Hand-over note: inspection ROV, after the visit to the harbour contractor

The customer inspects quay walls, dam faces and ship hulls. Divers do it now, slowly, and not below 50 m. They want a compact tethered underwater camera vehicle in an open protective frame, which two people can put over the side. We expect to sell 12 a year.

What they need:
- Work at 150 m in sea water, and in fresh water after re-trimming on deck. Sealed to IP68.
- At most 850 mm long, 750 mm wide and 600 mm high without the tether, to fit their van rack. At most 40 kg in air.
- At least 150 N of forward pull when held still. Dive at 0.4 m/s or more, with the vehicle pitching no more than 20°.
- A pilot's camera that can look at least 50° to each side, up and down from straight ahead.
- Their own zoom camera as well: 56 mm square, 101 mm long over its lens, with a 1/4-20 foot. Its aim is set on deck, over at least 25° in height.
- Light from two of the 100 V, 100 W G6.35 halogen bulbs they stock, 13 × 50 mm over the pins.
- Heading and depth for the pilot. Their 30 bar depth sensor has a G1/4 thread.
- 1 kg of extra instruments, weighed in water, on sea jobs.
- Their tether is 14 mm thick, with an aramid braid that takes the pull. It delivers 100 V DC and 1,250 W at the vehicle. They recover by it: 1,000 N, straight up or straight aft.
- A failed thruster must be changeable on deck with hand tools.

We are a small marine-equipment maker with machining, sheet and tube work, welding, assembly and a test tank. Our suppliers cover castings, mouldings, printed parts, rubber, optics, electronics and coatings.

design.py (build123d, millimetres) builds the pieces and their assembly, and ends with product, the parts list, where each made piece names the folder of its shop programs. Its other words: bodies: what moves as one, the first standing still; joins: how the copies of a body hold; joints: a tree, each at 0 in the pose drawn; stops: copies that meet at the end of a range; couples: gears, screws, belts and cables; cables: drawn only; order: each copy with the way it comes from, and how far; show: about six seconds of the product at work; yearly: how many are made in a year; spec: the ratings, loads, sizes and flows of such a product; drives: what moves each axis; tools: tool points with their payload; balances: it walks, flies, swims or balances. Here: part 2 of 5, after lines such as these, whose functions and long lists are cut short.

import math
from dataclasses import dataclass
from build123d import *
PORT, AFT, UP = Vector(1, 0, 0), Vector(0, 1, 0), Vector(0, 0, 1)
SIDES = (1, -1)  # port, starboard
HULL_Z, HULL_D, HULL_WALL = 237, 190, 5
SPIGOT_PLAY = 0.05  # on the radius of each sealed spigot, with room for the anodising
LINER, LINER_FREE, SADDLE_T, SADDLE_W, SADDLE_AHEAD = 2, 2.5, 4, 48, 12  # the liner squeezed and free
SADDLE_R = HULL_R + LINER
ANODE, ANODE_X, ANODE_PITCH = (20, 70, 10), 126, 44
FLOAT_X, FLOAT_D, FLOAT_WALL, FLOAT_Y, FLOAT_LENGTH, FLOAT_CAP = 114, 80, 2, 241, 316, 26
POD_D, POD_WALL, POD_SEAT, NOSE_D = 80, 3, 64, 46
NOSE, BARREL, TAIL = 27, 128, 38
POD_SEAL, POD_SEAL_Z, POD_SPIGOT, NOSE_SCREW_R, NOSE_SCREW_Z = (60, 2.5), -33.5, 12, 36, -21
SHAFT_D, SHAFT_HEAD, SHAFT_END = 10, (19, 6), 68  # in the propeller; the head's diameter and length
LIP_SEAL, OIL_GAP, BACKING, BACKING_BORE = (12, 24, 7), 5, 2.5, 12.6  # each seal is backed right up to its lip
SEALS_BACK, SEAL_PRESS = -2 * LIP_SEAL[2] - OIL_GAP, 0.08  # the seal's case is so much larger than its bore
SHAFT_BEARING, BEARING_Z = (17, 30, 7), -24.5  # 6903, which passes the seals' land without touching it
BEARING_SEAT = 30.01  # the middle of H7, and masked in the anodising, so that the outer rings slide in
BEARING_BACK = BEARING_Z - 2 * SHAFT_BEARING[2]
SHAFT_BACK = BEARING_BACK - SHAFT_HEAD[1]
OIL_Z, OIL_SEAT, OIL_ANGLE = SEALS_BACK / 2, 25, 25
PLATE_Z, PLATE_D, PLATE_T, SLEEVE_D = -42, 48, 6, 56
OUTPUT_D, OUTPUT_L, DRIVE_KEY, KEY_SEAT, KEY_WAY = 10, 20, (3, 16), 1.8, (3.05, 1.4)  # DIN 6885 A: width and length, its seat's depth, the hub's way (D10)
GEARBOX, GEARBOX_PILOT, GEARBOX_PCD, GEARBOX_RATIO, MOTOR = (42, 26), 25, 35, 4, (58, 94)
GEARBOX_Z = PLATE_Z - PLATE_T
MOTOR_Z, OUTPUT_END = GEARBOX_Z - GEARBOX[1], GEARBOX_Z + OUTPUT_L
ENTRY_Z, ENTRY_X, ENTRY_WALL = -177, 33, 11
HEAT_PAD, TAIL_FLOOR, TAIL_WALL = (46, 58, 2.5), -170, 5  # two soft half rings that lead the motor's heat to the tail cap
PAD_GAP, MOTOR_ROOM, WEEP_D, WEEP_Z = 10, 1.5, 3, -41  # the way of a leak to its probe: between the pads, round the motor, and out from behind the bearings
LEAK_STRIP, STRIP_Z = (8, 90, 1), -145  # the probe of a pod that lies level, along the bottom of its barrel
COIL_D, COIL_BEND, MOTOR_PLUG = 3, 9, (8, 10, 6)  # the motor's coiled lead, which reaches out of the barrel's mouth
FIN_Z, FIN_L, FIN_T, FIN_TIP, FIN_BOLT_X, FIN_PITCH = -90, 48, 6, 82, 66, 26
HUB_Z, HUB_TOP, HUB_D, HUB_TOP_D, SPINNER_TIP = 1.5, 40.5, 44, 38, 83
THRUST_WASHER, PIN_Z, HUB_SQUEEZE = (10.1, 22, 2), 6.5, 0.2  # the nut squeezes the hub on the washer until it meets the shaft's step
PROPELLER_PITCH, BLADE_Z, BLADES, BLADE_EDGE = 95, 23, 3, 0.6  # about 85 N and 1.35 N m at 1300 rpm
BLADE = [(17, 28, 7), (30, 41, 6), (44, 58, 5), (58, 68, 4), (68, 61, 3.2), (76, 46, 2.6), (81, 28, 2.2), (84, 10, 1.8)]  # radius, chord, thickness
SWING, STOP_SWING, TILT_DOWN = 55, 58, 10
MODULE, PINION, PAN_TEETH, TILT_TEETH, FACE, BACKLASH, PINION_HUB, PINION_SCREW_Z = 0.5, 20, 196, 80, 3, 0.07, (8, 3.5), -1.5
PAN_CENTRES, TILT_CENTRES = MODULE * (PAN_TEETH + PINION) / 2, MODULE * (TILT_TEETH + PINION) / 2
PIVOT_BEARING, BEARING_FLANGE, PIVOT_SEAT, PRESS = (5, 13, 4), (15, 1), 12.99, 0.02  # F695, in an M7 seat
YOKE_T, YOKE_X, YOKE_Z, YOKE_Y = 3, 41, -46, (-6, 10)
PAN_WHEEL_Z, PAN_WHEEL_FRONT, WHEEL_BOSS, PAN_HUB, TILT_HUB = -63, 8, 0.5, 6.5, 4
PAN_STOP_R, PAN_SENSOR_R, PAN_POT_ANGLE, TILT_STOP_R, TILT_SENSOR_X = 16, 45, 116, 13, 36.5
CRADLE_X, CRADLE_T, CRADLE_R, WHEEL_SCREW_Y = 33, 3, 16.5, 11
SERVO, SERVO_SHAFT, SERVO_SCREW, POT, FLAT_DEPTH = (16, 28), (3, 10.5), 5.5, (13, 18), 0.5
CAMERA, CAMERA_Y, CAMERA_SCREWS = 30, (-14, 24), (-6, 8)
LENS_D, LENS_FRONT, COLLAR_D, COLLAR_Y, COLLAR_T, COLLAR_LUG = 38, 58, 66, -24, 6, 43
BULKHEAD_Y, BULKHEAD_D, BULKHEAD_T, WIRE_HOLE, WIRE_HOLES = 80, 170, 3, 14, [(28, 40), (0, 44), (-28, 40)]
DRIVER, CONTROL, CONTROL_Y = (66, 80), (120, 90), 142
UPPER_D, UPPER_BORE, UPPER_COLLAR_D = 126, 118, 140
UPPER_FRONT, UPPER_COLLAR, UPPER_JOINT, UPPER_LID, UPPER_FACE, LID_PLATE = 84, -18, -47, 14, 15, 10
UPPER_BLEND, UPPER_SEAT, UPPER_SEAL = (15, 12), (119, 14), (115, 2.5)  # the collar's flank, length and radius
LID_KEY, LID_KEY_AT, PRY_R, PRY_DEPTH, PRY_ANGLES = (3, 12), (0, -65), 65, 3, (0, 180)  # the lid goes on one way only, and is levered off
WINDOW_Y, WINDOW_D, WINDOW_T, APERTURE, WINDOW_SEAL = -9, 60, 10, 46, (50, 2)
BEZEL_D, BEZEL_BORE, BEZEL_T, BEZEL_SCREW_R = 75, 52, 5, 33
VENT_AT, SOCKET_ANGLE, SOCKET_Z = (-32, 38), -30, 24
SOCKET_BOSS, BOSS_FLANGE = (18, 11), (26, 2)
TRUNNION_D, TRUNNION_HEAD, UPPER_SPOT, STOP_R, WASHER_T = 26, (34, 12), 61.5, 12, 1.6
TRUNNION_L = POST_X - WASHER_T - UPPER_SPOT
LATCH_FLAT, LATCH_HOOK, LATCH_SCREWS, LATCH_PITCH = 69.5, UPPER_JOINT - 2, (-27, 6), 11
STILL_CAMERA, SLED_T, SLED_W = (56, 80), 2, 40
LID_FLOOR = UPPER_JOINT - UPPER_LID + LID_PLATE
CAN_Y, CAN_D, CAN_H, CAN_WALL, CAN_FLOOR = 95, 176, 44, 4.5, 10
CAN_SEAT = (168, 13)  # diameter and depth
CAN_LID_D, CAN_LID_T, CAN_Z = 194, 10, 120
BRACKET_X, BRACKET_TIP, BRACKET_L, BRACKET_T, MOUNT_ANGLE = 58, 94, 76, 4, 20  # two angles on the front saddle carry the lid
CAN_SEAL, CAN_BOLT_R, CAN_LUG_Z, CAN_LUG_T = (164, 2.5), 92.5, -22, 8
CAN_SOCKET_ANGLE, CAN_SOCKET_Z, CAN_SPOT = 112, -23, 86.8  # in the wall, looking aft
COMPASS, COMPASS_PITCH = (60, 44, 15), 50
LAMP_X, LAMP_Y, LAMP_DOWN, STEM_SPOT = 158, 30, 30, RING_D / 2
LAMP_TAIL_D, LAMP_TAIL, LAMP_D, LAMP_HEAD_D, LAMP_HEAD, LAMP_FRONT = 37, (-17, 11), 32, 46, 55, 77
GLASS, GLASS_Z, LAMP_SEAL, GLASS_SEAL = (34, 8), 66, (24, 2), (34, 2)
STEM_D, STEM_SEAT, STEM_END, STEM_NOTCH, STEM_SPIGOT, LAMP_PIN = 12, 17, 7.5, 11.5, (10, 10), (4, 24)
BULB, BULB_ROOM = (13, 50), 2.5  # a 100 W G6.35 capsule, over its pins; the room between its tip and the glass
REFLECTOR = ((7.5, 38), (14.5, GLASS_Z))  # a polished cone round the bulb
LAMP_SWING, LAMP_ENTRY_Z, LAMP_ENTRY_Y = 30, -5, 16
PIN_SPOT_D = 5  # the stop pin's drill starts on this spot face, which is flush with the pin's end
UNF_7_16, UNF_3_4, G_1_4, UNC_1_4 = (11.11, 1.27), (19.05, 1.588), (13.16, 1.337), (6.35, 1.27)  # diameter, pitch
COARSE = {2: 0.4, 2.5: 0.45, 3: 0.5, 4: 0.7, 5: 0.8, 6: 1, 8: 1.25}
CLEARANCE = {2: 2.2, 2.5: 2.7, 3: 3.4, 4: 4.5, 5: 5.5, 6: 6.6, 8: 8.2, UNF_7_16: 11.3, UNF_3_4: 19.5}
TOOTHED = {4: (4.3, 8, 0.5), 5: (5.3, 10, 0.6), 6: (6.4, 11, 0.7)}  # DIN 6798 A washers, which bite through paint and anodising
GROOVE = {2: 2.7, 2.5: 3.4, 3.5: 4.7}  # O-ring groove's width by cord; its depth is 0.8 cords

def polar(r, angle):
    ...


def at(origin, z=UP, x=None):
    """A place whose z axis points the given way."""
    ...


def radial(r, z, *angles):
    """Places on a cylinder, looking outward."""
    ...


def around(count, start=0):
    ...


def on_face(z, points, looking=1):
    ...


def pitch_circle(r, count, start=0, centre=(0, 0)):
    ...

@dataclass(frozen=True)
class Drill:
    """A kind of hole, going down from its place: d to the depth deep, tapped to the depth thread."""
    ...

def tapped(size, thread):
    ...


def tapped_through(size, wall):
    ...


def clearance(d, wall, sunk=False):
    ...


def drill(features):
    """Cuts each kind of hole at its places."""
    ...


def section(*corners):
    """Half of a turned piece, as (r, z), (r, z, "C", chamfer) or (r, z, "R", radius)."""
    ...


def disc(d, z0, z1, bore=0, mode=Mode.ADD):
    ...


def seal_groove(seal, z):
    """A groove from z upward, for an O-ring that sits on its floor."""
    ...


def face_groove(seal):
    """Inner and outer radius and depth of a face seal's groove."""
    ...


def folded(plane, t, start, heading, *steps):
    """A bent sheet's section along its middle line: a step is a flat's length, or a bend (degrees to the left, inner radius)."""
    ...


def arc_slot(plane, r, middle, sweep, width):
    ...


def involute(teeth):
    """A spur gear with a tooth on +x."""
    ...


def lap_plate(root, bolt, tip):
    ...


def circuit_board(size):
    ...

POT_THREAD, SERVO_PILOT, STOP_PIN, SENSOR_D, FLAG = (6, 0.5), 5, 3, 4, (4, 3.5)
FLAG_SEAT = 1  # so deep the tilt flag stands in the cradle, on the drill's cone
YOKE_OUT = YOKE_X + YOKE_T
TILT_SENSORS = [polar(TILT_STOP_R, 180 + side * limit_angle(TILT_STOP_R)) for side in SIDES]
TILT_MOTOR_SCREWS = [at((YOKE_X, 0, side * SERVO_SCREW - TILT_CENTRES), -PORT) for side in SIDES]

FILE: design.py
YOKE_HOLES = [(Drill(PIVOT_SEAT, 2 * YOKE_OUT + 2, ream=True), [at((YOKE_OUT, 0, 0), PORT)]), (Drill(6, YOKE_T + 2, ream=True), on_face(YOKE_Z, [(0, 0)])),
              (Drill(SERVO_PILOT + 0.1, YOKE_T + 1), [at((YOKE_OUT, 0, -TILT_CENTRES), PORT)]), (tapped_through(POT_THREAD, YOKE_T), [at((YOKE_OUT, 0, TILT_CENTRES), PORT)]),
              (clearance(2, YOKE_T, sunk=True), TILT_MOTOR_SCREWS), (Drill(SENSOR_D + 0.1, YOKE_T + 1), [at((-YOKE_OUT, y, z), -PORT) for y, z in TILT_SENSORS]),
              (Drill(5, YOKE_T + 1), [Pos(-YOKE_X - YOKE_OUT, 0, 0) * place for place in TILT_MOTOR_SCREWS])]  # the last let a driver through


def make_yoke():
    t, arm = YOKE_T, -YOKE_Z - YOKE_T
    with BuildPart() as yoke:
        strip = folded(Plane.XZ.offset(-YOKE_Y[0]), t, (-YOKE_X - t / 2, 0), -90, arm, (90, t), 2 * (YOKE_X - t), (90, t), arm)
        extrude(strip, YOKE_Y[1] - YOKE_Y[0], dir=AFT)
        with BuildSketch(Plane.YZ.offset(YOKE_X)):  # port arm: motor, bearing and potentiometer
            SlotCenterToCenter(2 * TILT_CENTRES, 22, rotation=90)
        extrude(amount=t)
        with BuildSketch(Plane.YZ.offset(-YOKE_OUT)):  # starboard arm: stops and limit switches
            Circle(TILT_STOP_R + 6)
        extrude(amount=t)
        extrude(arc_slot(Plane.YZ.offset(-YOKE_OUT), TILT_STOP_R, 0, 2 * STOP_SWING - 5, STOP_PIN + 1.2), t, mode=Mode.SUBTRACT)  # the pin's play gives the last 5°
        drill(YOKE_HOLES)
    return yoke.part


CRADLE_FLOOR = -CAMERA / 2 - CRADLE_T
CAMERA_SCREW_PLACES = on_face(CRADLE_FLOOR, [(0, y) for y in CAMERA_SCREWS], -1)
CRADLE_HOLES = [(tapped_through(3, CRADLE_T), [at((side * CRADLE_X, 0, 0), PORT * side) for side in SIDES]),
                (tapped_through(2, CRADLE_T), [at((CRADLE_X, side * WHEEL_SCREW_Y, 0), PORT) for side in SIDES]),
                (Drill(STOP_PIN - PRESS, CRADLE_T + 2, ream=True), [at((-CRADLE_X, TILT_STOP_R, 0), -PORT)]), (clearance(3, CRADLE_T), CAMERA_SCREW_PLACES),
                (Drill(FLAG[0] + 0.1, FLAG_SEAT - 0.2), [at((-CRADLE_X, -TILT_STOP_R, 0), -PORT)])]


def make_cradle():
    t, cheek = CRADLE_T, CAMERA / 2 - CRADLE_T + 10
    with BuildPart() as cradle:
        extrude(folded(Plane.XZ, t, (t / 2 - CRADLE_X, 10), -90, cheek, (90, t), 2 * (CRADLE_X - 2 * t), (90, t), cheek), CRADLE_R, both=True)
        fillet(cradle.edges().filter_by(Axis.X).group_by(Axis.Z)[-1], 6)
        drill(CRADLE_HOLES)
    return cradle.part


PAN_WHEEL_PIN, PAN_WHEEL_FLAG = polar(PAN_STOP_R, 90), polar(PAN_SENSOR_R, 90)
PAN_HUB_D, TILT_HUB_D, BOSS_D = 14, 30, 7.5
PAN_WHEEL_BORE = [(Drill(PIVOT_BEARING[0], FACE + WHEEL_BOSS + PAN_HUB + 2, ream=True), on_face(FACE + WHEEL_BOSS, [(0, 0)]))]
PAN_WHEEL_HOLES = [(Drill(STOP_PIN - PRESS, FACE + 2, ream=True), on_face(FACE, [PAN_WHEEL_PIN])), (Drill(FLAG[0] + 0.1, FACE + 1), on_face(FACE, [PAN_WHEEL_FLAG])),
                   (tapped(3, 5.5), radial(PAN_HUB_D / 2, -PAN_HUB / 2, 270))]
TILT_WHEEL_BORE = [(Drill(PIVOT_BEARING[0], FACE + TILT_HUB + 2, ream=True), on_face(FACE, [(0, 0)]))]
TILT_WHEEL_SCREWS = on_face(FACE, [(side * WHEEL_SCREW_Y, 0) for side in SIDES])
TILT_WHEEL_HOLES = [(clearance(2, FACE + TILT_HUB, sunk=True), TILT_WHEEL_SCREWS)]
PINION_BORE = [(Drill(SERVO_SHAFT[0] + 0.02, FACE + PINION_HUB[1] + 2, ream=True), on_face(FACE, [(0, 0)]))]
PINION_HOLES = [(tapped(2, 3.2), radial(PINION_HUB[0] / 2, PINION_SCREW_Z, 0))]


def make_pan_wheel():
    """A sector: its front is cut away, out of the lens's sight."""
    with BuildPart() as wheel:
        extrude(involute(PAN_TEETH), FACE, dir=UP)
        with Locations((0, -PAN_WHEEL_FRONT)):
            Box(2 * PAN_CENTRES, PAN_CENTRES, FACE, align=(Align.CENTER, Align.MAX, Align.MIN), mode=Mode.SUBTRACT)
        disc(BOSS_D, FACE, FACE + WHEEL_BOSS)
        disc(PAN_HUB_D, -PAN_HUB, 0)
        drill(PAN_WHEEL_BORE + PAN_WHEEL_HOLES)
    return wheel.part


def make_limit_flag():
    """Its bright end passes 1 from the optical limit switches. A magnet that moved with the camera would turn the compass."""
    with BuildPart() as flag:
        revolve(section((0, 0), (FLAG[0] / 2, 0, "C", 0.3), (FLAG[0] / 2, FLAG[1], "C", 0.3), (0, FLAG[1])), Axis.Z)
    return flag.part


def make_tilt_wheel():
    with BuildPart() as wheel:
        extrude(involute(TILT_TEETH), FACE, dir=UP)
        disc(TILT_HUB_D, -TILT_HUB, 0)
        drill(TILT_WHEEL_BORE + TILT_WHEEL_HOLES)
    return wheel.part


def make_pinion():
    with BuildPart() as pinion:
        extrude(involute(PINION), FACE, dir=UP)
        disc(PINION_HUB[0], -PINION_HUB[1], 0)
        drill(PINION_BORE + PINION_HOLES)
    return pinion.part


PAN_SHAFT_END, PAN_KNURL = PAN_WHEEL_Z - PAN_HUB - YOKE_Z + YOKE_T, 6.03
PAN_FLAT = (PAN_SHAFT_END + PAN_HUB / 2, 4, PIVOT_BEARING[0] / 2 - FLAT_DEPTH)  # for the hub's set screw: middle, width, floor


def make_pan_shaft():
    """Its knurled head is pressed into the yoke, whose underside is z = 0."""
    head, journal, (z, width, floor) = PAN_KNURL / 2, PIVOT_BEARING[0] / 2 - 0.003, PAN_FLAT
    with BuildPart() as shaft:
        revolve(section((0, YOKE_T), (head, YOKE_T, "C", 0.3), (head, 0), (BOSS_D / 2, 0), (BOSS_D / 2, -0.5), (journal, -0.5), (journal, PAN_SHAFT_END, "C", 0.3),
                        (0, PAN_SHAFT_END)), Axis.Z)
        with Locations((0, -floor, z)):
            Box(BOSS_D, 1, width, align=(Align.CENTER, Align.MAX, Align.CENTER), mode=Mode.SUBTRACT)
    return shaft.part


COLLAR_HOLES = [(Drill(4, COLLAR_T + 1), on_face(COLLAR_T, [(0, COLLAR_LUG)])), (tapped_through(3, (COLLAR_D - LENS_D) / 2), radial(COLLAR_D / 2, COLLAR_T / 2, 270))]


def make_lens_collar():
    """The focus ring, with its lug on top."""
    with BuildPart() as collar:
        with BuildSketch() as outline:
            Circle(COLLAR_D / 2)
            with Locations((0, COLLAR_LUG / 2)):
                SlotCenterToCenter(COLLAR_LUG, 16, rotation=90)
            fillet(outline.vertices().filter_by_position(Axis.Y, LENS_D / 2, COLLAR_D / 2), 4)
            Circle(LENS_D / 2 + 0.15, mode=Mode.SUBTRACT)
        extrude(amount=COLLAR_T)
        drill(COLLAR_HOLES)
    return collar.part


# ---------------------------------------------------------------- thruster

POD_R, BARREL_END = POD_D / 2, -NOSE - BARREL
NOSE_SCREWS, PLATE_SCREWS = pitch_circle(NOSE_SCREW_R, 4, 70), around(4, 45)
PLATE_SCREW_PLACES = radial(SLEEVE_D / 2, PLATE_Z - PLATE_T / 2, *PLATE_SCREWS)
GEARBOX_SCREWS = pitch_circle(GEARBOX_PCD / 2, 4)
CARRIER_FACE_HOLES = [(Drill(TOOTHED[4][1] + 0.5, -NOSE_SCREW_Z, flat=True), on_face(0, NOSE_SCREWS)), (clearance(4, NOSE + NOSE_SCREW_Z), on_face(NOSE_SCREW_Z, NOSE_SCREWS))]
OIL_PORT = [(Drill(10, POD_R - OIL_SEAT, flat=True), radial(POD_R, OIL_Z, OIL_ANGLE)),
            (Drill(4.2, OIL_SEAT - LIP_SEAL[1] / 2 + 1, 5, COARSE[5], 10), radial(OIL_SEAT, OIL_Z, OIL_ANGLE))]
CARRIER_SIDE_HOLES = [(clearance(3, 4, sunk=True), PLATE_SCREW_PLACES), (Drill(WEEP_D, (SLEEVE_D - SHAFT_BEARING[1]) / 2 + 1), radial(SLEEVE_D / 2, WEEP_Z, 90, 270))]
BARREL_HOLES = [(tapped(4, 10), on_face(-NOSE, NOSE_SCREWS))]
TAIL_HOLES = [(Drill(18, POD_R - ENTRY_X, flat=True), radial(POD_R, ENTRY_Z, 0)), (tapped_through(UNF_7_16, ENTRY_WALL), radial(ENTRY_X, ENTRY_Z, 0))]
PLATE_HOLES = [(clearance(3, PLATE_T, sunk=True), on_face(0, GEARBOX_SCREWS)), (tapped(3, 7), radial(PLATE_D / 2, -PLATE_T / 2, *PLATE_SCREWS))]
OIL_RING_HOLES = [(Drill(2, 3), radial(LIP_SEAL[1] / 2, 2, OIL_ANGLE))]
SHAFT_BORE = [(Drill(OUTPUT_D, OUTPUT_END + 1.5 - SHAFT_BACK, ream=True), on_face(SHAFT_BACK, [(0, 0)], -1))]
SHAFT_HOLES = [(Drill(3, SHAFT_D + 2, ream=True), radial(SHAFT_D / 2, PIN_Z, 90)), (Drill(3.5, 5), radial(SHAFT_BEARING[0] / 2, OUTPUT_END, 0))]  # the keyway runs out in the last
SHAFT_THREAD, SHAFT_CLIP, BORE_CLIP = (8, HUB_TOP - HUB_SQUEEZE), (16.2, 1.1), (31.4, 1.3)  # M8 from z; DIN 471 and DIN 472 grooves
JOURNAL_END, SPIGOT_END, KEY_Z = SEALS_BACK - BACKING - 0.5, -NOSE - POD_SPIGOT, OUTPUT_END - 1 - DRIVE_KEY[1] / 2
POD_FLOOR = BARREL_END - TAIL + TAIL_WALL
SPINNER_RECESS, SPINNER_THREAD, CENTRE_HOLE = 11.5, 18, 2.5
SPINNER_BORE = [(tapped(8, SPINNER_THREAD), on_face(SPINNER_RECESS, [(0, 0)], -1))]
SPINNER_LOCK_Z = 5
SPINNER_HOLES = [(tapped_through(4, 9), radial(HUB_TOP_D / 2, SPINNER_LOCK_Z, 90))]  # its set screw bears on the lock nut


def make_seal_carrier():
    spigot, seat, backing = POD_SEAT / 2 - SPIGOT_PLAY, BEARING_SEAT / 2, SEALS_BACK - BACKING
    with BuildPart() as carrier:
        revolve(section((LIP_SEAL[1] / 2, 0, "C", 0.5), (NOSE_D / 2, 0), (POD_R, 7 - NOSE, "R", 16), (POD_R, -NOSE, "C", 0.4), (spigot, -NOSE), (spigot, SPIGOT_END + 2),
                        (spigot - 0.7, SPIGOT_END), (SLEEVE_D / 2, SPIGOT_END), (SLEEVE_D / 2, GEARBOX_Z - 2, "C", 0.5), (PLATE_D / 2, GEARBOX_Z - 2, "C", 0.5),
                        (PLATE_D / 2, PLATE_Z), (seat, PLATE_Z, "C", 0.5), (seat, BEARING_Z), (seat - 2, BEARING_Z), (seat - 2, backing),
                        (BACKING_BORE / 2, backing, "C", 0.3), (BACKING_BORE / 2, SEALS_BACK), (LIP_SEAL[1] / 2, SEALS_BACK)), Axis.Z)
        seal_groove(POD_SEAL, POD_SEAL_Z)
        disc(BORE_CLIP[0], BEARING_BACK - BORE_CLIP[1], BEARING_BACK, mode=Mode.SUBTRACT)
        drill(CARRIER_FACE_HOLES + OIL_PORT + CARRIER_SIDE_HOLES)
    return carrier.part


def make_barrel():
    seat, bore = POD_SEAT / 2, POD_R - POD_WALL
    with BuildPart() as barrel:
        revolve(section((seat + 0.7, -NOSE), (POD_R, -NOSE, "C", 0.4), (POD_R, BARREL_END, "C", 1), (bore, BARREL_END, "C", 0.5), (bore, SPIGOT_END - 6), (seat, SPIGOT_END - 2),
                        (seat, -NOSE - 2.5)), Axis.Z)
        drill(BARREL_HOLES)
    return barrel.part


def make_tail_cap():
    """Its skirt keeps the seam 13 from the gland's seat, and a cone leads the motor in."""
    spigot, skirt, end, room = POD_R - POD_WALL - 0.1, POD_R - POD_WALL - 2, BARREL_END - TAIL, MOTOR[0] / 2 + MOTOR_ROOM
    with BuildPart() as cap:
        revolve(section((0, end), (POD_R, end, "R", 24), (POD_R, BARREL_END, "C", 1), (spigot, BARREL_END), (spigot, BARREL_END + 4, "C", 0.5), (skirt, BARREL_END + 4, "C", 0.5),
                        (skirt, TAIL_FLOOR + 4 + skirt - room), (room, TAIL_FLOOR + 4), (room, TAIL_FLOOR), (ENTRY_X - ENTRY_WALL, TAIL_FLOOR),
                        (ENTRY_X - ENTRY_WALL, POD_FLOOR), (0, POD_FLOOR)), Axis.Z)
        drill(TAIL_HOLES)
    return cap.part


def make_fin():
    return lap_plate(POD_R, FIN_BOLT_X, FIN_TIP)


def make_motor_plate():
    rim, pilot = PLATE_D / 2 - 0.02, GEARBOX_PILOT / 2
    with BuildPart() as plate:
        revolve(section((pilot, 0), (rim, 0, "C", 0.5), (rim, -PLATE_T, "C", 0.3), (pilot, -PLATE_T, "C", 0.3)), Axis.Z)
        drill(PLATE_HOLES)
    return plate.part


def make_oil_ring():
    """Keeps the two lip seals apart, and backs the outer one."""
    rim, skirt, web = LIP_SEAL[1] / 2 - 0.1, LIP_SEAL[1] / 2 - 2.5, OIL_GAP - 1.5
    with BuildPart() as ring:
        revolve(section((skirt, 0), (rim, 0, "C", 0.3), (rim, OIL_GAP, "C", 0.3), (BACKING_BORE / 2, OIL_GAP), (BACKING_BORE / 2, web), (skirt, web)), Axis.Z)
        drill(OIL_RING_HOLES)
    return ring.part


def shaft_section():
    """It steps down from the bearings' journal to the seals' land, the propeller's seat and the thread."""
    r, land, journal, head, (thread, step) = SHAFT_D / 2, LIP_SEAL[0] / 2, SHAFT_BEARING[0] / 2, SHAFT_HEAD[0] / 2, SHAFT_THREAD
    return section((0, SHAFT_BACK), (head, SHAFT_BACK, "C", 0.5), (head, BEARING_BACK), (journal, BEARING_BACK), (journal, JOURNAL_END, "C", 0.3), (land, JOURNAL_END),
                   (land, HUB_Z, "C", 0.3), (r, HUB_Z), (r, step, "C", 0.3), (thread / 2, step), (thread / 2, SHAFT_END, "C", 0.8),
                   (CENTRE_HOLE / 2, SHAFT_END), (0, SHAFT_END - CENTRE_HOLE / 2 / math.tan(math.radians(30))))


def make_propeller_shaft():
    step = SHAFT_THREAD[1]
    with BuildPart() as shaft:
        revolve(shaft_section(), Axis.Z)
        disc(SHAFT_BEARING[0], BEARING_Z, BEARING_Z + SHAFT_CLIP[1], SHAFT_CLIP[0], Mode.SUBTRACT)
        disc(SHAFT_D, step, step + 2.5, 6.3, Mode.SUBTRACT)  # thread relief
        drill(SHAFT_BORE + SHAFT_HOLES)
        with Locations((0, 0, SHAFT_BACK)):  # keyway
            Box(OUTPUT_D / 2 + KEY_WAY[1], KEY_WAY[0], OUTPUT_END - SHAFT_BACK, align=(Align.MIN, Align.CENTER, Align.MIN), mode=Mode.SUBTRACT)
    return shaft.part


def foil(chord, thick):
    """A blade's section, the same ahead and astern, with round edges."""
    x, y = chord / 2 - BLADE_EDGE, BLADE_EDGE
    points = [(x, -y), (chord / 2, 0), (x, y), (0, thick / 2), (-x, y), (-chord / 2, 0), (-x, -y), (0, -thick / 2), (x, -y)]
    return Face(Wire([Edge.make_three_point_arc(*points[k:k + 3]) for k in (0, 2, 4, 6)]))


def propeller(hand):
    with BuildPart() as screw:
        revolve(section((0, HUB_Z), (HUB_D / 2, HUB_Z, "C", 0.5), (HUB_D / 2, BLADE_Z + 4, "R", 60), (HUB_TOP_D / 2, HUB_TOP), (0, HUB_TOP)), Axis.Z)
        with BuildPart(mode=Mode.PRIVATE) as blade:
            for r, chord, thick in BLADE:
                with BuildSketch(Plane.YZ.offset(r)):
                    with Locations(Location((0, BLADE_Z), hand * math.degrees(math.atan(PROPELLER_PITCH / (2 * math.pi * r))))):
                        add(foil(chord, thick))
            loft()
        with PolarLocations(0, BLADES):
            add(blade.part)
        disc(SHAFT_D + 0.2, 0, HUB_TOP, mode=Mode.SUBTRACT)
        disc(THRUST_WASHER[1] + 0.6, 0, HUB_Z + THRUST_WASHER[2], mode=Mode.SUBTRACT)
        with BuildSketch(Plane.XZ):  # slot for the drive pin, which only turns it
            with Locations((0, PIN_Z + 2.5)):
                Rectangle(3.2, PIN_Z + 2.5, align=(Align.CENTER, Align.MAX))
        extrude(amount=13, both=True, mode=Mode.SUBTRACT)
    return screw.part


def make_left_propeller():
    return propeller(-1)


def make_right_propeller():
    return propeller(1)


def make_spinner():
    r, tip = HUB_TOP_D / 2, SPINNER_TIP - HUB_TOP
    with BuildPart() as spinner:
        revolve(section((10.5, 0, "C", 0.5), (r, 0), (r - 3, 17, "R", 50), (3, tip, "R", 3), (0, tip), (0, SPINNER_RECESS), (10.5, SPINNER_RECESS)), Axis.Z)
        drill(SPINNER_BORE + SPINNER_HOLES)
    return spinner.part


# ---------------------------------------------------------------- upper camera

LATCHES, WINDOW_AT, WINDOW_SEAT = around(4, 45), (0, WINDOW_Y), WINDOW_D + 0.2
LATCH_PLACES = radial(LATCH_FLAT, LATCH_HOOK, *LATCHES)
LATCH_HOLES, CATCH_HOLES = ([place * Pos(x, side * LATCH_PITCH / 2) for place in LATCH_PLACES for side in SIDES] for x in LATCH_SCREWS)
BEZEL_SCREWS = pitch_circle(BEZEL_SCREW_R, 6)
UPPER_FACE_HOLES = [(tapped(3, 7), on_face(UPPER_FRONT, pitch_circle(BEZEL_SCREW_R, 6, centre=WINDOW_AT))), (tapped_through(UNF_7_16, UPPER_FACE), on_face(UPPER_FRONT, [VENT_AT]))]
UPPER_SEATS = {angle: [(Drill(TRUNNION_D + 0.5, UPPER_COLLAR_D / 2 - UPPER_SPOT, flat=True), radial(UPPER_COLLAR_D / 2, 0, angle))] for angle in (0, 180)}


def boss_seat(r, spot, bore, z, angle):
    """A spot face and a hole for a socket's boss, in a round wall."""
    return [(Drill(BOSS_FLANGE[0] + 0.5, r - spot, flat=True), radial(r, z, angle)), (Drill(SOCKET_BOSS[0], spot - bore + 2), radial(spot, z, angle))]


UPPER_SEATS[SOCKET_ANGLE] = boss_seat(UPPER_D / 2, UPPER_SPOT, UPPER_BORE / 2, SOCKET_Z, SOCKET_ANGLE)
BOSS_BORE = [(clearance(UNF_7_16, SOCKET_BOSS[1]), on_face(BOSS_FLANGE[1], [(0, 0)]))]
UPPER_KEY_HOLES = [(Drill(LID_KEY[0] + 0.3, LID_KEY[1] / 2 + 1), on_face(UPPER_JOINT, [LID_KEY_AT], -1))]
UPPER_SIDE_HOLES = [(tapped(2.5, 6), LATCH_HOLES)]
SLED_TOP = WINDOW_Y - STILL_CAMERA[0] / 2
SLED_SCREWS = [(side * 11, SLED_TOP + 14) for side in SIDES]
LID_SEAL_Z = UPPER_JOINT + 4
LID_FACE_HOLES = [(tapped(3, 5.5), on_face(LID_FLOOR, SLED_SCREWS)), (Drill(LID_KEY[0] - PRESS, LID_KEY[1] / 2 + 1, ream=True), on_face(UPPER_JOINT, [LID_KEY_AT]))]
LID_SIDE_HOLES = [(tapped(2.5, 6), CATCH_HOLES)]
BEZEL_HOLES = [(clearance(3, BEZEL_T, sunk=True), on_face(BEZEL_T, BEZEL_SCREWS))]
TRUNNION_BORE = [(tapped(8, 14), on_face(TRUNNION_L, [(0, 0)]))]
TRUNNION_HOLES = [(tapped(6, 8.5), on_face(TRUNNION_L, [(STOP_R, 0)]))]


def latch_flats():
    with Locations(*LATCH_PLACES):
        Box(2 * (UPPER_COLLAR - UPPER_JOINT + UPPER_BLEND[0]), 30, 2, align=(Align.CENTER, Align.CENTER, Align.MIN), mode=Mode.SUBTRACT)


def upper_housing_section():
    r, collar, bore, floor = UPPER_D / 2, UPPER_COLLAR_D / 2, UPPER_BORE / 2, UPPER_FRONT - UPPER_FACE
    (flank, blend), seat, seat_end = UPPER_BLEND, UPPER_SEAT[0] / 2, UPPER_JOINT + UPPER_SEAT[1]
    return section((0, UPPER_FRONT), (r, UPPER_FRONT, "R", 2), (r, UPPER_COLLAR + 2 + flank, "R", 2 * blend), (collar, UPPER_COLLAR + 2, "R", blend), (collar, UPPER_JOINT, "C", 0.4),
                   (seat + 0.7, UPPER_JOINT), (seat, UPPER_JOINT + 2.5), (seat, seat_end), (bore, seat_end), (bore, floor), (0, floor))


def make_upper_housing():
    inner, outer, deep = face_groove(WINDOW_SEAL)
    with BuildPart() as housing:
        revolve(upper_housing_section(), Axis.Z)
        with Locations((*WINDOW_AT, UPPER_FRONT)):
            CounterBoreHole(APERTURE / 2, WINDOW_SEAT / 2, WINDOW_T, UPPER_FACE)
        with BuildSketch(Plane.XY.offset(UPPER_FRONT - WINDOW_T)):
            with Locations(WINDOW_AT):
                Circle(outer)
                Circle(inner, mode=Mode.SUBTRACT)
        extrude(amount=-deep, mode=Mode.SUBTRACT)
        latch_flats()
        drill(sum(UPPER_SEATS.values(), UPPER_FACE_HOLES + UPPER_SIDE_HOLES + UPPER_KEY_HOLES))
    return housing.part


def make_upper_lid():
    back, spigot, tip = UPPER_JOINT - UPPER_LID, UPPER_SEAT[0] / 2 - SPIGOT_PLAY, UPPER_JOINT + 12
    with BuildPart() as lid:
        revolve(section((0, back), (UPPER_COLLAR_D / 2, back, "R", 2.5), (UPPER_COLLAR_D / 2, UPPER_JOINT, "C", 0.4), (spigot, UPPER_JOINT), (spigot, tip - 2), (spigot - 0.7, tip),
                        (spigot - 5, tip, "C", 0.5), (spigot - 5, LID_FLOOR), (0, LID_FLOOR)), Axis.Z)
        seal_groove(UPPER_SEAL, LID_SEAL_Z)
        latch_flats()
        with Locations(*radial(PRY_R, UPPER_JOINT, *PRY_ANGLES)):
            Box(PRY_DEPTH, UPPER_D, 10, align=(Align.MIN, Align.CENTER, Align.MIN), mode=Mode.SUBTRACT)
        drill(LID_FACE_HOLES + LID_SIDE_HOLES)
    return lid.part


def make_window():
    with BuildPart() as window:
        revolve(section((0, 0), (WINDOW_D / 2, 0, "C", 0.5), (WINDOW_D / 2, WINDOW_T, "C", 0.5), (0, WINDOW_T)), Axis.Z)
    return window.part


def make_window_bezel():
    with BuildPart() as bezel:
        revolve(section((BEZEL_BORE / 2, 0), (BEZEL_D / 2, 0), (BEZEL_D / 2, BEZEL_T, "C", 0.5), (BEZEL_BORE / 2, BEZEL_T, "C", 2.5)), Axis.Z)
        drill(BEZEL_HOLES)
    return bezel.part


def make_socket_boss():
    """Gives a connector and its nut flat seats in a thin round wall."""
    shank_r, flange, end = SOCKET_BOSS[0] / 2 - 0.1, BOSS_FLANGE[0] / 2, BOSS_FLANGE[1] - SOCKET_BOSS[1]
    with BuildPart() as boss:
        revolve(section((0, end), (shank_r, end, "C", 0.5), (shank_r, 0), (flange, 0), (flange, BOSS_FLANGE[1], "C", 0.3), (0, BOSS_FLANGE[1])), Axis.Z)
        drill(BOSS_BORE)
    return boss.part

def make_trunnion():
    r, head, neck = TRUNNION_D / 2, TRUNNION_HEAD[0] / 2, TRUNNION_L - TRUNNION_HEAD[1]
    with BuildPart() as trunnion:
        revolve(section((0, 0), (r, 0, "C", 0.3), (r, neck - 2), (head, neck), (head, TRUNNION_L, "C", 0.3), (0, TRUNNION_L)), Axis.Z)  # the head carries the stop
        drill(TRUNNION_BORE + TRUNNION_HOLES)
    return trunnion.part


def make_camera_sled():
    t, upright = SLED_T, 20
    with BuildPart() as sled:
        extrude(folded(Plane.YZ, t, (SLED_TOP + t + upright, LID_FLOOR + t / 2), 180, upright, (-90, t), 30 - LID_FLOOR), SLED_W / 2, both=True)
        with Locations(*on_face(LID_FLOOR + t, SLED_SCREWS)):
            Hole(CLEARANCE[3] / 2, t)
        with Locations(at((0, SLED_TOP, 0), AFT)):
            Hole(3.4, t)  # 1/4-20 tripod screw
    return sled.part


# ---------------------------------------------------------------- floats and lower can

def make_float_tube():
    with BuildPart() as tube:
        disc(FLOAT_D, 0, FLOAT_LENGTH, FLOAT_D - 2 * FLOAT_WALL)
    return tube.part


def make_float_cap():
    r, spigot = FLOAT_D / 2, FLOAT_D / 2 - FLOAT_WALL - 0.15
    with BuildPart() as cap:
        revolve(section((0, FLOAT_CAP), (r, FLOAT_CAP, "R", FLOAT_CAP - 1), (r, 0), (spigot, 0), (spigot, -5, "C", 0.5), (0, -5)), Axis.Z)
        revolve(section((0, -5), (spigot - 1.3, -5), (spigot - 1.3, FLOAT_CAP - FLOAT_WALL, "R", FLOAT_CAP - 5), (0, FLOAT_CAP - FLOAT_WALL)), Axis.Z, mode=Mode.SUBTRACT)
    return cap.part


CAN_BOLTS, CAN_SEAL_Z, CLINCH_D = pitch_circle(CAN_BOLT_R, 4), -7, 5.4
CAN_MOUNTS = [polar(CAN_BOLT_R, beam + end * MOUNT_ANGLE) for beam in (0, 180) for end in SIDES]
COMPASS_SCREWS = [(side * COMPASS_PITCH / 2, 0) for side in SIDES]
CAN_HOLES = boss_seat(CAN_D / 2, CAN_SPOT, CAN_D / 2 - CAN_WALL, CAN_SOCKET_Z, CAN_SOCKET_ANGLE)
CAN_LID_TOP_HOLES = [(tapped_through(4, CAN_LID_T), on_face(CAN_LID_T, CAN_BOLTS)), (clearance(4, CAN_LID_T), on_face(CAN_LID_T, CAN_MOUNTS))]
CAN_LID_UNDER_HOLES = [(tapped(3, 6), on_face(0, COMPASS_SCREWS, -1))]
BRACKET_HOLES = [(Drill(CLINCH_D, BRACKET_T + 1), on_face(BRACKET_T, CAN_MOUNTS[:2]))]
CAN_LUG_HOLES = [(clearance(4, CAN_LUG_T), on_face(CAN_LUG_T, [(CAN_BOLT_R, 0)]))]


def make_can():
    r, bore, seat = CAN_D / 2, CAN_D / 2 - CAN_WALL, CAN_SEAT[0] / 2
    with BuildPart() as can:
        revolve(section((0, -CAN_H), (r, -CAN_H, "R", 8), (r, 0, "C", 0.4), (seat + 0.7, 0), (seat, -2.5), (seat, -CAN_SEAT[1]), (bore, -CAN_SEAT[1]),
                        (bore, CAN_FLOOR - CAN_H, "R", 4), (0, CAN_FLOOR - CAN_H)), Axis.Z)
        drill(CAN_HOLES)
    return can.part


def make_can_lid():
    r, spigot = CAN_LID_D / 2, CAN_SEAT[0] / 2 - SPIGOT_PLAY
    with BuildPart() as lid:
        revolve(section((0, CAN_LID_T), (r, CAN_LID_T, "C", 1), (r, 0, "C", 0.4), (spigot, 0), (spigot, -9), (spigot - 0.7, -11),
                        (spigot - 5, -11, "C", 0.5), (spigot - 5, 0), (0, 0)), Axis.Z)
        seal_groove(CAN_SEAL, CAN_SEAL_Z)
        drill(CAN_LID_TOP_HOLES + CAN_LID_UNDER_HOLES)
    return lid.part


def make_can_bracket():
    """About the middle of the lid's top. Its foot lies on the lid, and its upright is welded under the saddle."""
    t, height = BRACKET_T, HULL_Z - CAN_Z - CAN_LID_T - math.sqrt((SADDLE_R + SADDLE_T) ** 2 - BRACKET_X**2)
    with BuildPart() as bracket:
        extrude(folded(Plane.XZ, t, (BRACKET_X + t / 2, height), -90, height - 2 * t, (90, t), BRACKET_TIP - BRACKET_X - 2 * t), BRACKET_L / 2, both=True)
        fillet(bracket.edges().filter_by(Axis.Z).group_by(Axis.X)[-1], 6)
        drill(BRACKET_HOLES)
    return bracket.part


def make_can_lug():
    with BuildPart() as lug:
        with BuildSketch():
            with Locations((CAN_BOLT_R - 10, 0)):
                SlotCenterToCenter(20, 13)
            Circle(CAN_D / 2, mode=Mode.SUBTRACT)
        extrude(amount=CAN_LUG_T)
        drill(CAN_LUG_HOLES)
    return lug.part


# ---------------------------------------------------------------- lamps

LAMP_JOINT = LAMP_TAIL[1]
LAMP_SEAT_D, LAMP_SEAL_Z, GLASS_SEAL_Z = 27, LAMP_JOINT + 2.5, GLASS_Z + 2.5
TAIL_THREAD, BEZEL_THREAD = (24, 1.5, LAMP_JOINT + 11, LAMP_JOINT + 18), (42, 1.5, LAMP_HEAD + 8.5, GLASS_Z + GLASS[1] - 1)  # diameter, pitch, from, to
PIN_PITCH, BULB_PIN = 6.35, 6.5  # G6.35
HOLDER, HOLDER_SCREWS = (16, 8), [(0, -6), (0, 6)]
HOLDER_Z = GLASS_Z - BULB_ROOM - BULB[1] + BULB_PIN - HOLDER[1]  # the floor of its pocket in the tail
LAMP_WIREWAY = [(Drill(6, HOLDER_Z - LAMP_ENTRY_Z + 3), on_face(HOLDER_Z, [(0, 0)]))]
LAMP_KEY_HOLES = [(Drill(2.5, 2.5, sink=3.1), radial(LAMP_HEAD_D / 2, LAMP_HEAD + 3, *around(6, 30)))]
STEM_SHOULDER, STEM_BOSS, NOTCH_FLOOR, NOTCH_W = LAMP_X - STEM_SPOT - STEM_SEAT, 18, 3, LAMP_PIN[0] + 0.3
STEM_KNURL = STEM_SPIGOT[0] + 0.04
LAMP_STOP_Z = LAMP_PIN[0] / 2 + polar(STEM_D / 2, math.degrees(math.acos(2 * NOTCH_FLOOR / STEM_D)) - LAMP_SWING)[0]  # the notch's edges meet the pin


def lamp_tail_holes(side):
    """The stem enters along x, the lead and the stop pin from below, and the set screw from behind."""
    r, below, floor = LAMP_TAIL_D / 2, 90 * side, LAMP_PIN[1] / 2
    pin = lambda y: [at((STEM_NOTCH, side * y, LAMP_STOP_Z), AFT * side)]
    stem = [(Drill(STEM_D + 4, r - STEM_SEAT, flat=True), radial(r, 0, 0)), (Drill(STEM_D + 0.1, STEM_SEAT - STEM_END + 0.3, flat=True), radial(STEM_SEAT, 0, 0))]
    lead = [(Drill(18, r - LAMP_ENTRY_Y, flat=True), radial(r, LAMP_ENTRY_Z, below)), (tapped(UNF_7_16, 13), radial(LAMP_ENTRY_Y, LAMP_ENTRY_Z, below))]
    spot_face = [(Drill(PIN_SPOT_D, r - floor, flat=True), pin(r))]
    small = [(tapped(4, -LAMP_TAIL[0] - 4), on_face(LAMP_TAIL[0], [(STEM_NOTCH, 0)], -1)), (tapped(2, 6), on_face(HOLDER_Z, HOLDER_SCREWS)),
             (Drill(LAMP_PIN[0] - PRESS, floor + r, ream=True), pin(floor))]  # right through, so that the pin can be driven out
    return stem, lead, spot_face, small


def lamp_tail(side):
    r, land, (d, _, start, end) = LAMP_TAIL_D / 2, LAMP_SEAT_D / 2 - 0.03, TAIL_THREAD
    with BuildPart() as tail:
        revolve(section((0, LAMP_TAIL[0]), (r, LAMP_TAIL[0], "R", 3), (r, LAMP_JOINT, "C", 0.5), (land, LAMP_JOINT), (land, start - 4), (land - 0.5, start - 2.5),
                        (d / 2, start - 2.5), (d / 2, end, "C", 1), (0, end)), Axis.Z)
        seal_groove(LAMP_SEAL, LAMP_SEAL_Z)
        disc(d, start - 2.5, start, d - 2.4, Mode.SUBTRACT)  # thread relief
        disc(HOLDER[0] + 1, HOLDER_Z, end, mode=Mode.SUBTRACT)
        drill(sum(lamp_tail_holes(side), LAMP_WIREWAY))
    return tail.part


def make_port_lamp_tail():
    return lamp_tail(1)


def make_starboard_lamp_tail():
    return lamp_tail(-1)


def make_lamp_body():
    (d, _, start, end), (inner, _, first, last), seat, glass = BEZEL_THREAD, TAIL_THREAD, LAMP_SEAT_D / 2, GLASS[0] / 2 + 0.05
    (throat, mouth), core = REFLECTOR, (inner - TAIL_THREAD[1]) / 2
    with BuildPart() as body:
        revolve(section((seat + 0.5, LAMP_JOINT), (LAMP_D / 2, LAMP_JOINT, "C", 0.3), (LAMP_D / 2, LAMP_HEAD - 2), (LAMP_HEAD_D / 2, LAMP_HEAD, "C", 0.3),
                        (LAMP_HEAD_D / 2, start - 2.5, "C", 0.3), (d / 2, start - 2.5), (d / 2, end, "C", 1), (glass, end, "C", 0.3), (glass, GLASS_Z), mouth, throat,
                        (throat[0], throat[1] - 2), (core, throat[1] - 6), (core, last), (inner / 2, last), (inner / 2, first - 1), (seat, first - 2), (seat, LAMP_JOINT + 1.5)), Axis.Z)
        disc(inner + 0.4, last, last + 3, mode=Mode.SUBTRACT)  # thread relief
        disc(d, start - 2.5, start, d - 2.4, Mode.SUBTRACT)  # thread relief
        disc(GLASS[0] + 1.6 * GLASS_SEAL[1], GLASS_SEAL_Z, GLASS_SEAL_Z + GROOVE[GLASS_SEAL[1]], mode=Mode.SUBTRACT)
        drill(LAMP_KEY_HOLES)
    return body.part


def make_lamp_bezel():
    (d, _, start, _), lip = BEZEL_THREAD, GLASS_Z + GLASS[1]
    with BuildPart() as bezel:
        revolve(section((d / 2, start - 2.2), (LAMP_HEAD_D / 2, start - 2.2), (LAMP_HEAD_D / 2, LAMP_FRONT, "C", 0.8), (15, LAMP_FRONT, "C", 1.5), (15, lip), (d / 2, lip)), Axis.Z)
        disc(d + 0.4, lip - 2.5, lip, mode=Mode.SUBTRACT)  # thread relief
    return bezel.part


def make_lamp_stem():
    """From the bow flange's rim outward; its knurled spigot is pressed in."""
    pin, end, spigot = STEM_D / 2, LAMP_X - STEM_SPOT - STEM_END, STEM_KNURL / 2
    with BuildPart() as stem:
        revolve(section((0, -STEM_SPIGOT[1]), (spigot, -STEM_SPIGOT[1], "C", 0.5), (spigot, 0), (7.3, 0), (7.3, 1.2), (11, 1.2), (11, STEM_BOSS, "R", 2.5), (pin + 2, STEM_BOSS),
                        (pin + 2, STEM_BOSS + 6, "C", 0.5), (pin + 1, STEM_BOSS + 6), (pin + 1, STEM_SHOULDER), (pin, STEM_SHOULDER),
                        (pin, end, "C", 0.4), (0, end)), Axis.Z)
        with Locations((NOTCH_FLOOR, 0, LAMP_X - STEM_SPOT - STEM_NOTCH)):
            Box(STEM_D, STEM_D, NOTCH_W, align=(Align.MIN, Align.CENTER, Align.CENTER), mode=Mode.SUBTRACT)  # for the stop pin
    return stem.part


# ---------------------------------------------------------------- standard parts

KEY = {2: 1.5, 2.5: 2, 3: 2.5, 4: 3, 5: 4, 6: 5, 8: 6}
CAP_HEAD = {2: 3.8, 3: 5.5, 4: 7, 5: 8.5, 6: 10, 8: 13}
LOCK_NUT = {4: (7, 3.2, 5), 5: (8, 4.7, 6.2), 6: (10, 5.2, 7), 8: (13, 6.8, 9.2)}  # across flats, hexagon's height, height


def hexagon(across, z0, z1, mode=Mode.ADD):
    with BuildSketch(Plane.XY.offset(z0), mode=Mode.PRIVATE) as outline:
        RegularPolygon(across / 2, 6, major_radius=False)
    extrude(outline.sketch, z1 - z0, mode=mode)


def shank(d, length):
    return (0, -length), (d / 2, -length, "C", 0.1 * d)


def make_cap_screw(d, length):
    with BuildPart() as screw:
        revolve(section(*shank(d, length), (d / 2, 0), (CAP_HEAD[d] / 2, 0), (CAP_HEAD[d] / 2, d, "C", 0.1 * d), (0, d)), Axis.Z)
        hexagon(KEY[d], 0.45 * d, d, Mode.SUBTRACT)
    return screw.part


def make_countersunk_screw(d, length):
    with BuildPart() as screw:
        revolve(section(*shank(d, length), (d / 2, -0.62 * d), (1.12 * d, 0), (0, 0)), Axis.Z)
        hexagon(0.62 * d, -0.44 * d, 0, Mode.SUBTRACT)
    return screw.part


def make_button_screw(d, length):
    with BuildPart() as screw:
        revolve(section(*shank(d, length), (d / 2, 0), (0.94 * d, 0), (0.94 * d, 0.55 * d, "R", 0.45 * d), (0, 0.55 * d)), Axis.Z)
        hexagon(0.62 * d, 0.15 * d, d, Mode.SUBTRACT)
    return screw.part


def make_set_screw(d, length):
    with BuildPart() as screw:
        revolve(section(*shank(d, length), (d / 2, 0), (0, 0)), Axis.Z)
        hexagon(d / 2, -1.5, 0, Mode.SUBTRACT)
    return screw.part


def make_hexagon_bolt(d, length, head=4):
    with BuildPart() as bolt:
        revolve(section(*shank(d, length), (d / 2, 0), (0, 0)), Axis.Z)
        hexagon(LOCK_NUT[d][0], 0, head)
    return bolt.part


def make_lock_nut(d):
    across, hexagon_h, height = LOCK_NUT[d]
    with BuildPart() as nut:
        revolve(section((0, 0), (0.47 * across, 0), (0.47 * across, height, "R", 0.8), (0, height)), Axis.Z)
        hexagon(across, 0, hexagon_h)
        disc(d, 0, height, mode=Mode.SUBTRACT)
    return nut.part


def make_clinch_nut():
    with BuildPart() as nut:
        disc(7.9, 0, 2, 4)
        disc(CLINCH_D, -0.9, 0, 4)
    return nut.part


def make_thin_nut(size, across, height):
    with BuildPart() as nut:
        hexagon(across, 0, height)
        disc(size[0], 0, height, mode=Mode.SUBTRACT)
    return nut.part


def make_wing_nut():
    with BuildPart() as nut:
        revolve(section((0, 0), (6, 0), (4.8, 7.8), (0, 7.8)), Axis.Z)
        with BuildSketch(Plane.XZ):
            Polygon((4, 2), (15, 11), (15, 13.8), (10.2, 15.6), (4, 7.8), align=None)
            mirror(about=Plane.YZ)
        extrude(amount=1.2, both=True)
        disc(6, 0, 7.8, mode=Mode.SUBTRACT)
    return nut.part


def make_ring(bore, d, height):
    """A washer, a spacer or a standoff."""
    with BuildPart() as ring:
        disc(d, 0, height, bore)
    return ring.part


def make_bearing_ring(bore, d, width):
    with BuildPart() as ring:
        disc(d, 0, width, bore)
        chamfer(ring.edges().filter_by(GeomType.CIRCLE), 0.2)
    return ring.part


def make_dowel(d, length):
    with BuildPart() as pin:
        revolve(section((0, 0), (d / 2, 0, "C", 0.3), (d / 2, length, "C", 0.3), (0, length)), Axis.Z)
    return pin.part


def make_o_ring(bore, cord):
    with BuildPart() as ring:
        Torus((bore + cord) / 2, cord / 2)
    return ring.part


SHAFT_RACE, PIVOT_RACE = 21.2, 7.6  # the inner rings' diameters
PIVOT_SHOULDER = YOKE_OUT + BEARING_FLANGE[1] - CRADLE_X


def make_flanged_ring():
    """The F695's outer ring; its flange lies on z = 0."""
    with BuildPart() as ring:
        disc(PIVOT_BEARING[1], BEARING_FLANGE[1] - PIVOT_BEARING[2], 0, PIVOT_RACE + 0.1)
        disc(BEARING_FLANGE[0], 0, BEARING_FLANGE[1], PIVOT_RACE + 0.1)
    return ring.part


def make_bore_circlip():
    outer, gap, lug = BORE_CLIP[0] / 2, 5.5, 4.8
    with BuildPart() as ring:
        with BuildSketch():
            Circle(outer)
            with Locations((0, -0.6)):
                Circle(outer - 2.4, mode=Mode.SUBTRACT)
            with Locations((0, -outer)):
                Rectangle(gap + 8, lug, align=(Align.CENTER, Align.MIN))
            Circle(outer, mode=Mode.INTERSECT)
            Rectangle(gap, outer, align=(Align.CENTER, Align.MAX), mode=Mode.SUBTRACT)
            with Locations(*[(side * (gap / 2 + 2), 3.2 - outer) for side in SIDES]):
                Circle(1, mode=Mode.SUBTRACT)
        extrude(amount=1.2)
    return ring.part


def make_shaft_circlip():
    inner, gap, lug = SHAFT_CLIP[0] / 2, 2.6, 3.8
    with BuildPart() as ring:
        with BuildSketch():
            with Locations((0, 0.5)):
                Circle(inner + 1.8)
            Rectangle(gap + 6, inner + lug + 1, align=(Align.CENTER, Align.MAX))
            Circle(inner + lug, mode=Mode.INTERSECT)
            Circle(inner, mode=Mode.SUBTRACT)
            Rectangle(gap, inner + lug, align=(Align.CENTER, Align.MAX), mode=Mode.SUBTRACT)
            with Locations(*[(side * (gap / 2 + 1.5), -inner - 1.2) for side in SIDES]):
                Circle(0.75, mode=Mode.SUBTRACT)
        extrude(amount=1)
    return ring.part


def make_lip_seal():
    """Its open side looks toward +z, and the sea."""
    r, rim, w = LIP_SEAL[0] / 2, (LIP_SEAL[1] + SEAL_PRESS) / 2, LIP_SEAL[2]
    with BuildPart() as seal:
        revolve(section((r + 1.5, 0), (rim, 0, "C", 0.5), (rim, w, "C", 0.5), (rim - 1.6, w), (rim - 1.6, 2), (r + 2.1, 2), (r + 2.1, 3.9), (r + 2.8, 4.6), (r + 2.4, 6.6),
                        (r + 1.6, 6.6), (r, 5)), Axis.Z)
    return seal.part


def make_grommet():
    r, bore = WIRE_HOLE / 2, WIRE_HOLE / 2 - 1.5
    with BuildPart() as grommet:
        revolve(section((bore, -2), (r + 1.5, -2, "C", 1), (r + 1.5, 0), (r, 0), (r, BULKHEAD_T), (r + 1.5, BULKHEAD_T), (r + 1.5, BULKHEAD_T + 2, "C", 1),
                        (bore, BULKHEAD_T + 2)), Axis.Z)
    return grommet.part


def make_special_screw(d, length, head, shoulder=(0, 0)):
    """A sealing screw, a tripod screw or, with a shoulder (diameter, length), a pivot."""
    with BuildPart() as screw:
        revolve(section(*shank(d, length + shoulder[1]), (d / 2, 0), (head[0] / 2, 0), (head[0] / 2, head[1], "C", 0.4), (0, head[1])), Axis.Z)
        if shoulder[0]:
            disc(shoulder[0], -shoulder[1], 0)
        hexagon(3, 1, head[1], Mode.SUBTRACT)
    return screw.part


# ---------------------------------------------------------------- bought units

SUN_Z, PLANETS_Z, ARMATURE_D, MOTOR_SHAFT = MOTOR_Z + 3, MOTOR_Z + 13, 41, 6
MOTOR_END = MOTOR_Z - MOTOR[1]
GLAND_SHANK, GLAND_TOP, LEAD_D = 11, 19, 8


def make_thruster_motor():
    """Can, magnets and end bells, where they stand in the pod."""
    r, bore = MOTOR[0] / 2, MOTOR_SHAFT / 2 + 0.03
    with BuildPart() as motor:
        revolve(section((bore, MOTOR_Z), (r, MOTOR_Z, "C", 1), (r, MOTOR_END, "C", 1), (0, MOTOR_END), (0, MOTOR_END + 1), (bore, MOTOR_END + 1), (bore, MOTOR_END + 6),
                        (r - 2.5, MOTOR_END + 6), (r - 2.5, MOTOR_END + 22), (ARMATURE_D / 2 + 0.5, MOTOR_END + 22), (ARMATURE_D / 2 + 0.5, MOTOR_Z - 12),
                        (r - 2.5, MOTOR_Z - 12), (r - 2.5, MOTOR_Z - 5), (bore, MOTOR_Z - 5)), Axis.Z)
    return motor.part


def make_thruster_rotor():
    """Commutator, armature and sun wheel."""
    with BuildPart() as rotor:
        disc(MOTOR_SHAFT, MOTOR_END + 1.5, SUN_Z)
        disc(18, MOTOR_END + 6.1, MOTOR_END + 18)
        revolve(section((0, MOTOR_END + 18), (ARMATURE_D / 2, MOTOR_END + 18, "R", 4), (ARMATURE_D / 2, MOTOR_Z - 7, "R", 4), (0, MOTOR_Z - 7)), Axis.Z)
        disc(11, MOTOR_Z + 0.1, PLANETS_Z - 1)
    return rotor.part


COIL_R = math.hypot(ENTRY_X - GLAND_SHANK, COIL_BEND) - COIL_BEND
COIL_END = (COIL_R - 2 * COIL_BEND, 0, MOTOR_END - MOTOR_PLUG[2] / 2)


def make_motor_plug():
    """On the motor's end bell: both brushes, and the earth to its can."""
    with BuildPart() as plug:
        with Locations(COIL_END):
            Box(*MOTOR_PLUG, align=(Align.CENTER, Align.MAX, Align.CENTER))
        chamfer(plug.edges().filter_by(Axis.Y).group_by(Axis.Z)[0].sort_by(Axis.X)[0], 2)  # its key
    return plug.part


def make_heat_pad():
    """Half a ring, on the +x side."""
    bore, d, t = HEAT_PAD
    with BuildPart() as pad:
        disc(d, 0, t, bore)
        with Locations((PAD_GAP / 2, 0, 0)):
            Box(d, d, t, align=(Align.MAX, Align.CENTER, Align.MIN), mode=Mode.SUBTRACT)
    return pad.part


def make_leak_strip():
    """Stuck in the barrel's bore, on the +y side."""
    (width, length, t), bore = LEAK_STRIP, POD_R - POD_WALL
    arc = math.degrees(width / bore)
    with BuildPart() as strip:
        extrude(folded(Plane.XY, t, polar(bore - t / 2, 90 - arc / 2), 180 - arc / 2, (arc, bore - t)), length, dir=UP)
    return strip.part


def make_thruster_gearbox():
    with BuildPart() as gearbox:
        disc(GEARBOX[0], MOTOR_Z, GEARBOX_Z)
        disc(GEARBOX_PILOT - 0.04, GEARBOX_Z, GEARBOX_Z + 2)
        disc(34, MOTOR_Z, PLANETS_Z + 3.1, mode=Mode.SUBTRACT)  # the ring gear
        disc(OUTPUT_D + 0.04, MOTOR_Z, GEARBOX_Z + 2, mode=Mode.SUBTRACT)
        with Locations(*on_face(GEARBOX_Z, GEARBOX_SCREWS)):
            Hole(1.5, 8)
    return gearbox.part


KEY_PLANE = Plane((OUTPUT_D / 2 - KEY_SEAT, 0, KEY_Z), UP, PORT)


def make_drive_key():
    with BuildPart() as key:
        with BuildSketch(KEY_PLANE):
            SlotOverall(DRIVE_KEY[1], DRIVE_KEY[0])
        extrude(amount=DRIVE_KEY[0])
    return key.part


def make_gearbox_output():
    """The carrier with its three planets, and the keyed shaft."""
    with BuildPart() as output:
        disc(32, PLANETS_Z, PLANETS_Z + 3)
        revolve(section((0, PLANETS_Z), (OUTPUT_D / 2 - 0.01, PLANETS_Z), (OUTPUT_D / 2 - 0.01, OUTPUT_END, "C", 0.5), (0, OUTPUT_END)), Axis.Z)
        with Locations(*[(x, y, SUN_Z) for x, y in pitch_circle(11.2, 3)]):
            Cylinder(5.5, PLANETS_Z - SUN_Z, align=(Align.CENTER, Align.CENTER, Align.MIN))
        add(make_drive_key(), mode=Mode.SUBTRACT)
    return output.part


def make_gimbal_motor():
    with BuildPart() as motor:
        revolve(section((0, -SERVO[1]), (SERVO[0] / 2, -SERVO[1], "C", 0.5), (SERVO[0] / 2, 0), (SERVO_PILOT / 2, 0), (SERVO_PILOT / 2, 1.5), (0, 1.5)), Axis.Z)
        disc(SERVO_SHAFT[0] + 0.04, -SERVO_SHAFT[1], 1.5, mode=Mode.SUBTRACT)
        with Locations(*[(side * SERVO_SCREW, 0) for side in SIDES]):
            Hole(1, 4.5)
    return motor.part


def make_potentiometer():
    with BuildPart() as pot:
        revolve(section((0, -POT[1]), (POT[0] / 2, -POT[1], "C", 0.5), (POT[0] / 2, 0), (POT_THREAD[0] / 2, 0), (POT_THREAD[0] / 2, YOKE_T), (0, YOKE_T)), Axis.Z)
        disc(SERVO_SHAFT[0] + 0.04, -SERVO_SHAFT[1], YOKE_T, mode=Mode.SUBTRACT)
    return pot.part


def make_unit_shaft():
    """The shaft of a gimbal motor or of a potentiometer, with its flat toward +x."""
    d, reach = SERVO_SHAFT
    with BuildPart() as shaft:
        revolve(section((0, -reach), (d / 2, -reach), (d / 2, reach, "C", 0.2), (0, reach)), Axis.Z)
        with Locations((d / 2 - FLAT_DEPTH, 0, reach)):
            Box(d, d, 14, align=(Align.MIN, Align.CENTER, Align.CENTER), mode=Mode.SUBTRACT)
    return shaft.part


C_MOUNT = (25.4, 0.794, 4)  # 1 inch x 32, and its length


def make_main_camera():
    """Its lens mount is z = 0; y is up."""
    with BuildPart() as camera:
        Box(CAMERA, CAMERA, CAMERA_Y[1] - CAMERA_Y[0], align=(Align.CENTER, Align.CENTER, Align.MAX))
        chamfer(camera.edges().filter_by(Axis.Z), 1.5)
        disc(C_MOUNT[0], -C_MOUNT[2] - 1, 0, mode=Mode.SUBTRACT)
        with Locations(*[at((0, -CAMERA / 2, CAMERA_Y[0] - y), -AFT) for y in CAMERA_SCREWS]):
            Hole(1.5, 5)
    return camera.part


LENS_L = LENS_FRONT + CAMERA_Y[0]


def make_lens_barrel():
    r, mount = LENS_D / 2, C_MOUNT[0] / 2
    with BuildPart() as lens:
        revolve(section((0, -C_MOUNT[2]), (mount, -C_MOUNT[2]), (mount, 0), (14.5, 0), (14.5, 4), (r, 4, "C", 0.5), (r, LENS_L, "C", 0.4), (r - 1, LENS_L), (r - 1, LENS_L - 6),
                        (0, LENS_L - 6)), Axis.Z)
    return lens.part


def make_lens_front():
    """The lens's front glass, in its black cell."""
    r = LENS_D / 2 - 1
    with BuildPart() as front:
        revolve(section((0, LENS_L - 6), (r, LENS_L - 6), (r, LENS_L), (r - 1, LENS_L), (r - 4, LENS_L - 4), (5, LENS_L - 2, "R", 30), (0, LENS_L - 2)), Axis.Z)
    return front.part


def make_second_camera():
    """About its tripod socket's centre line."""
    side, length = STILL_CAMERA
    with BuildPart() as camera:
        with Locations((0, 0, 5)):
            Box(side, side, length)
        fillet(camera.edges().filter_by(Axis.Z), 4)
        revolve(section((0, 0), (22, 0), (22, 66, "C", 1), (19, 66), (16, 62), (0, 62)), Axis.Z)
        with Locations(at((0, -side / 2, 0), -AFT)):
            Hole(UNC_1_4[0] / 2, 7)
    return camera.part


def make_module(size, holes=(), thread=0, deep=0):
    """A potted unit that stands on z = 0, with tapped holes from below, or plain ones right through."""
    with BuildPart() as module:
        Box(*size, align=(Align.CENTER, Align.CENTER, Align.MIN))
        chamfer(module.edges().filter_by(Axis.Z), 1.5)
        if holes:
            with Locations(*on_face(0, holes, -1)):
                Hole(thread / 2, deep or size[2])
    return module.part


def make_video_driver():
    with BuildPart() as module:
        add(circuit_board(DRIVER))
        Box(DRIVER[0] - 24, DRIVER[1] - 20, 10, align=(Align.CENTER, Align.CENTER, Align.MIN))  # screening can
    return module.part


def make_anode():
    with BuildPart() as anode:
        with BuildSketch():
            SlotOverall(ANODE[1], ANODE[0], rotation=90)
        extrude(amount=ANODE[2], taper=8)
        with Locations(*on_face(ANODE[2], [(0, end * ANODE_PITCH / 2) for end in SIDES])):
            Hole(CLEARANCE[4] / 2)
    return anode.part
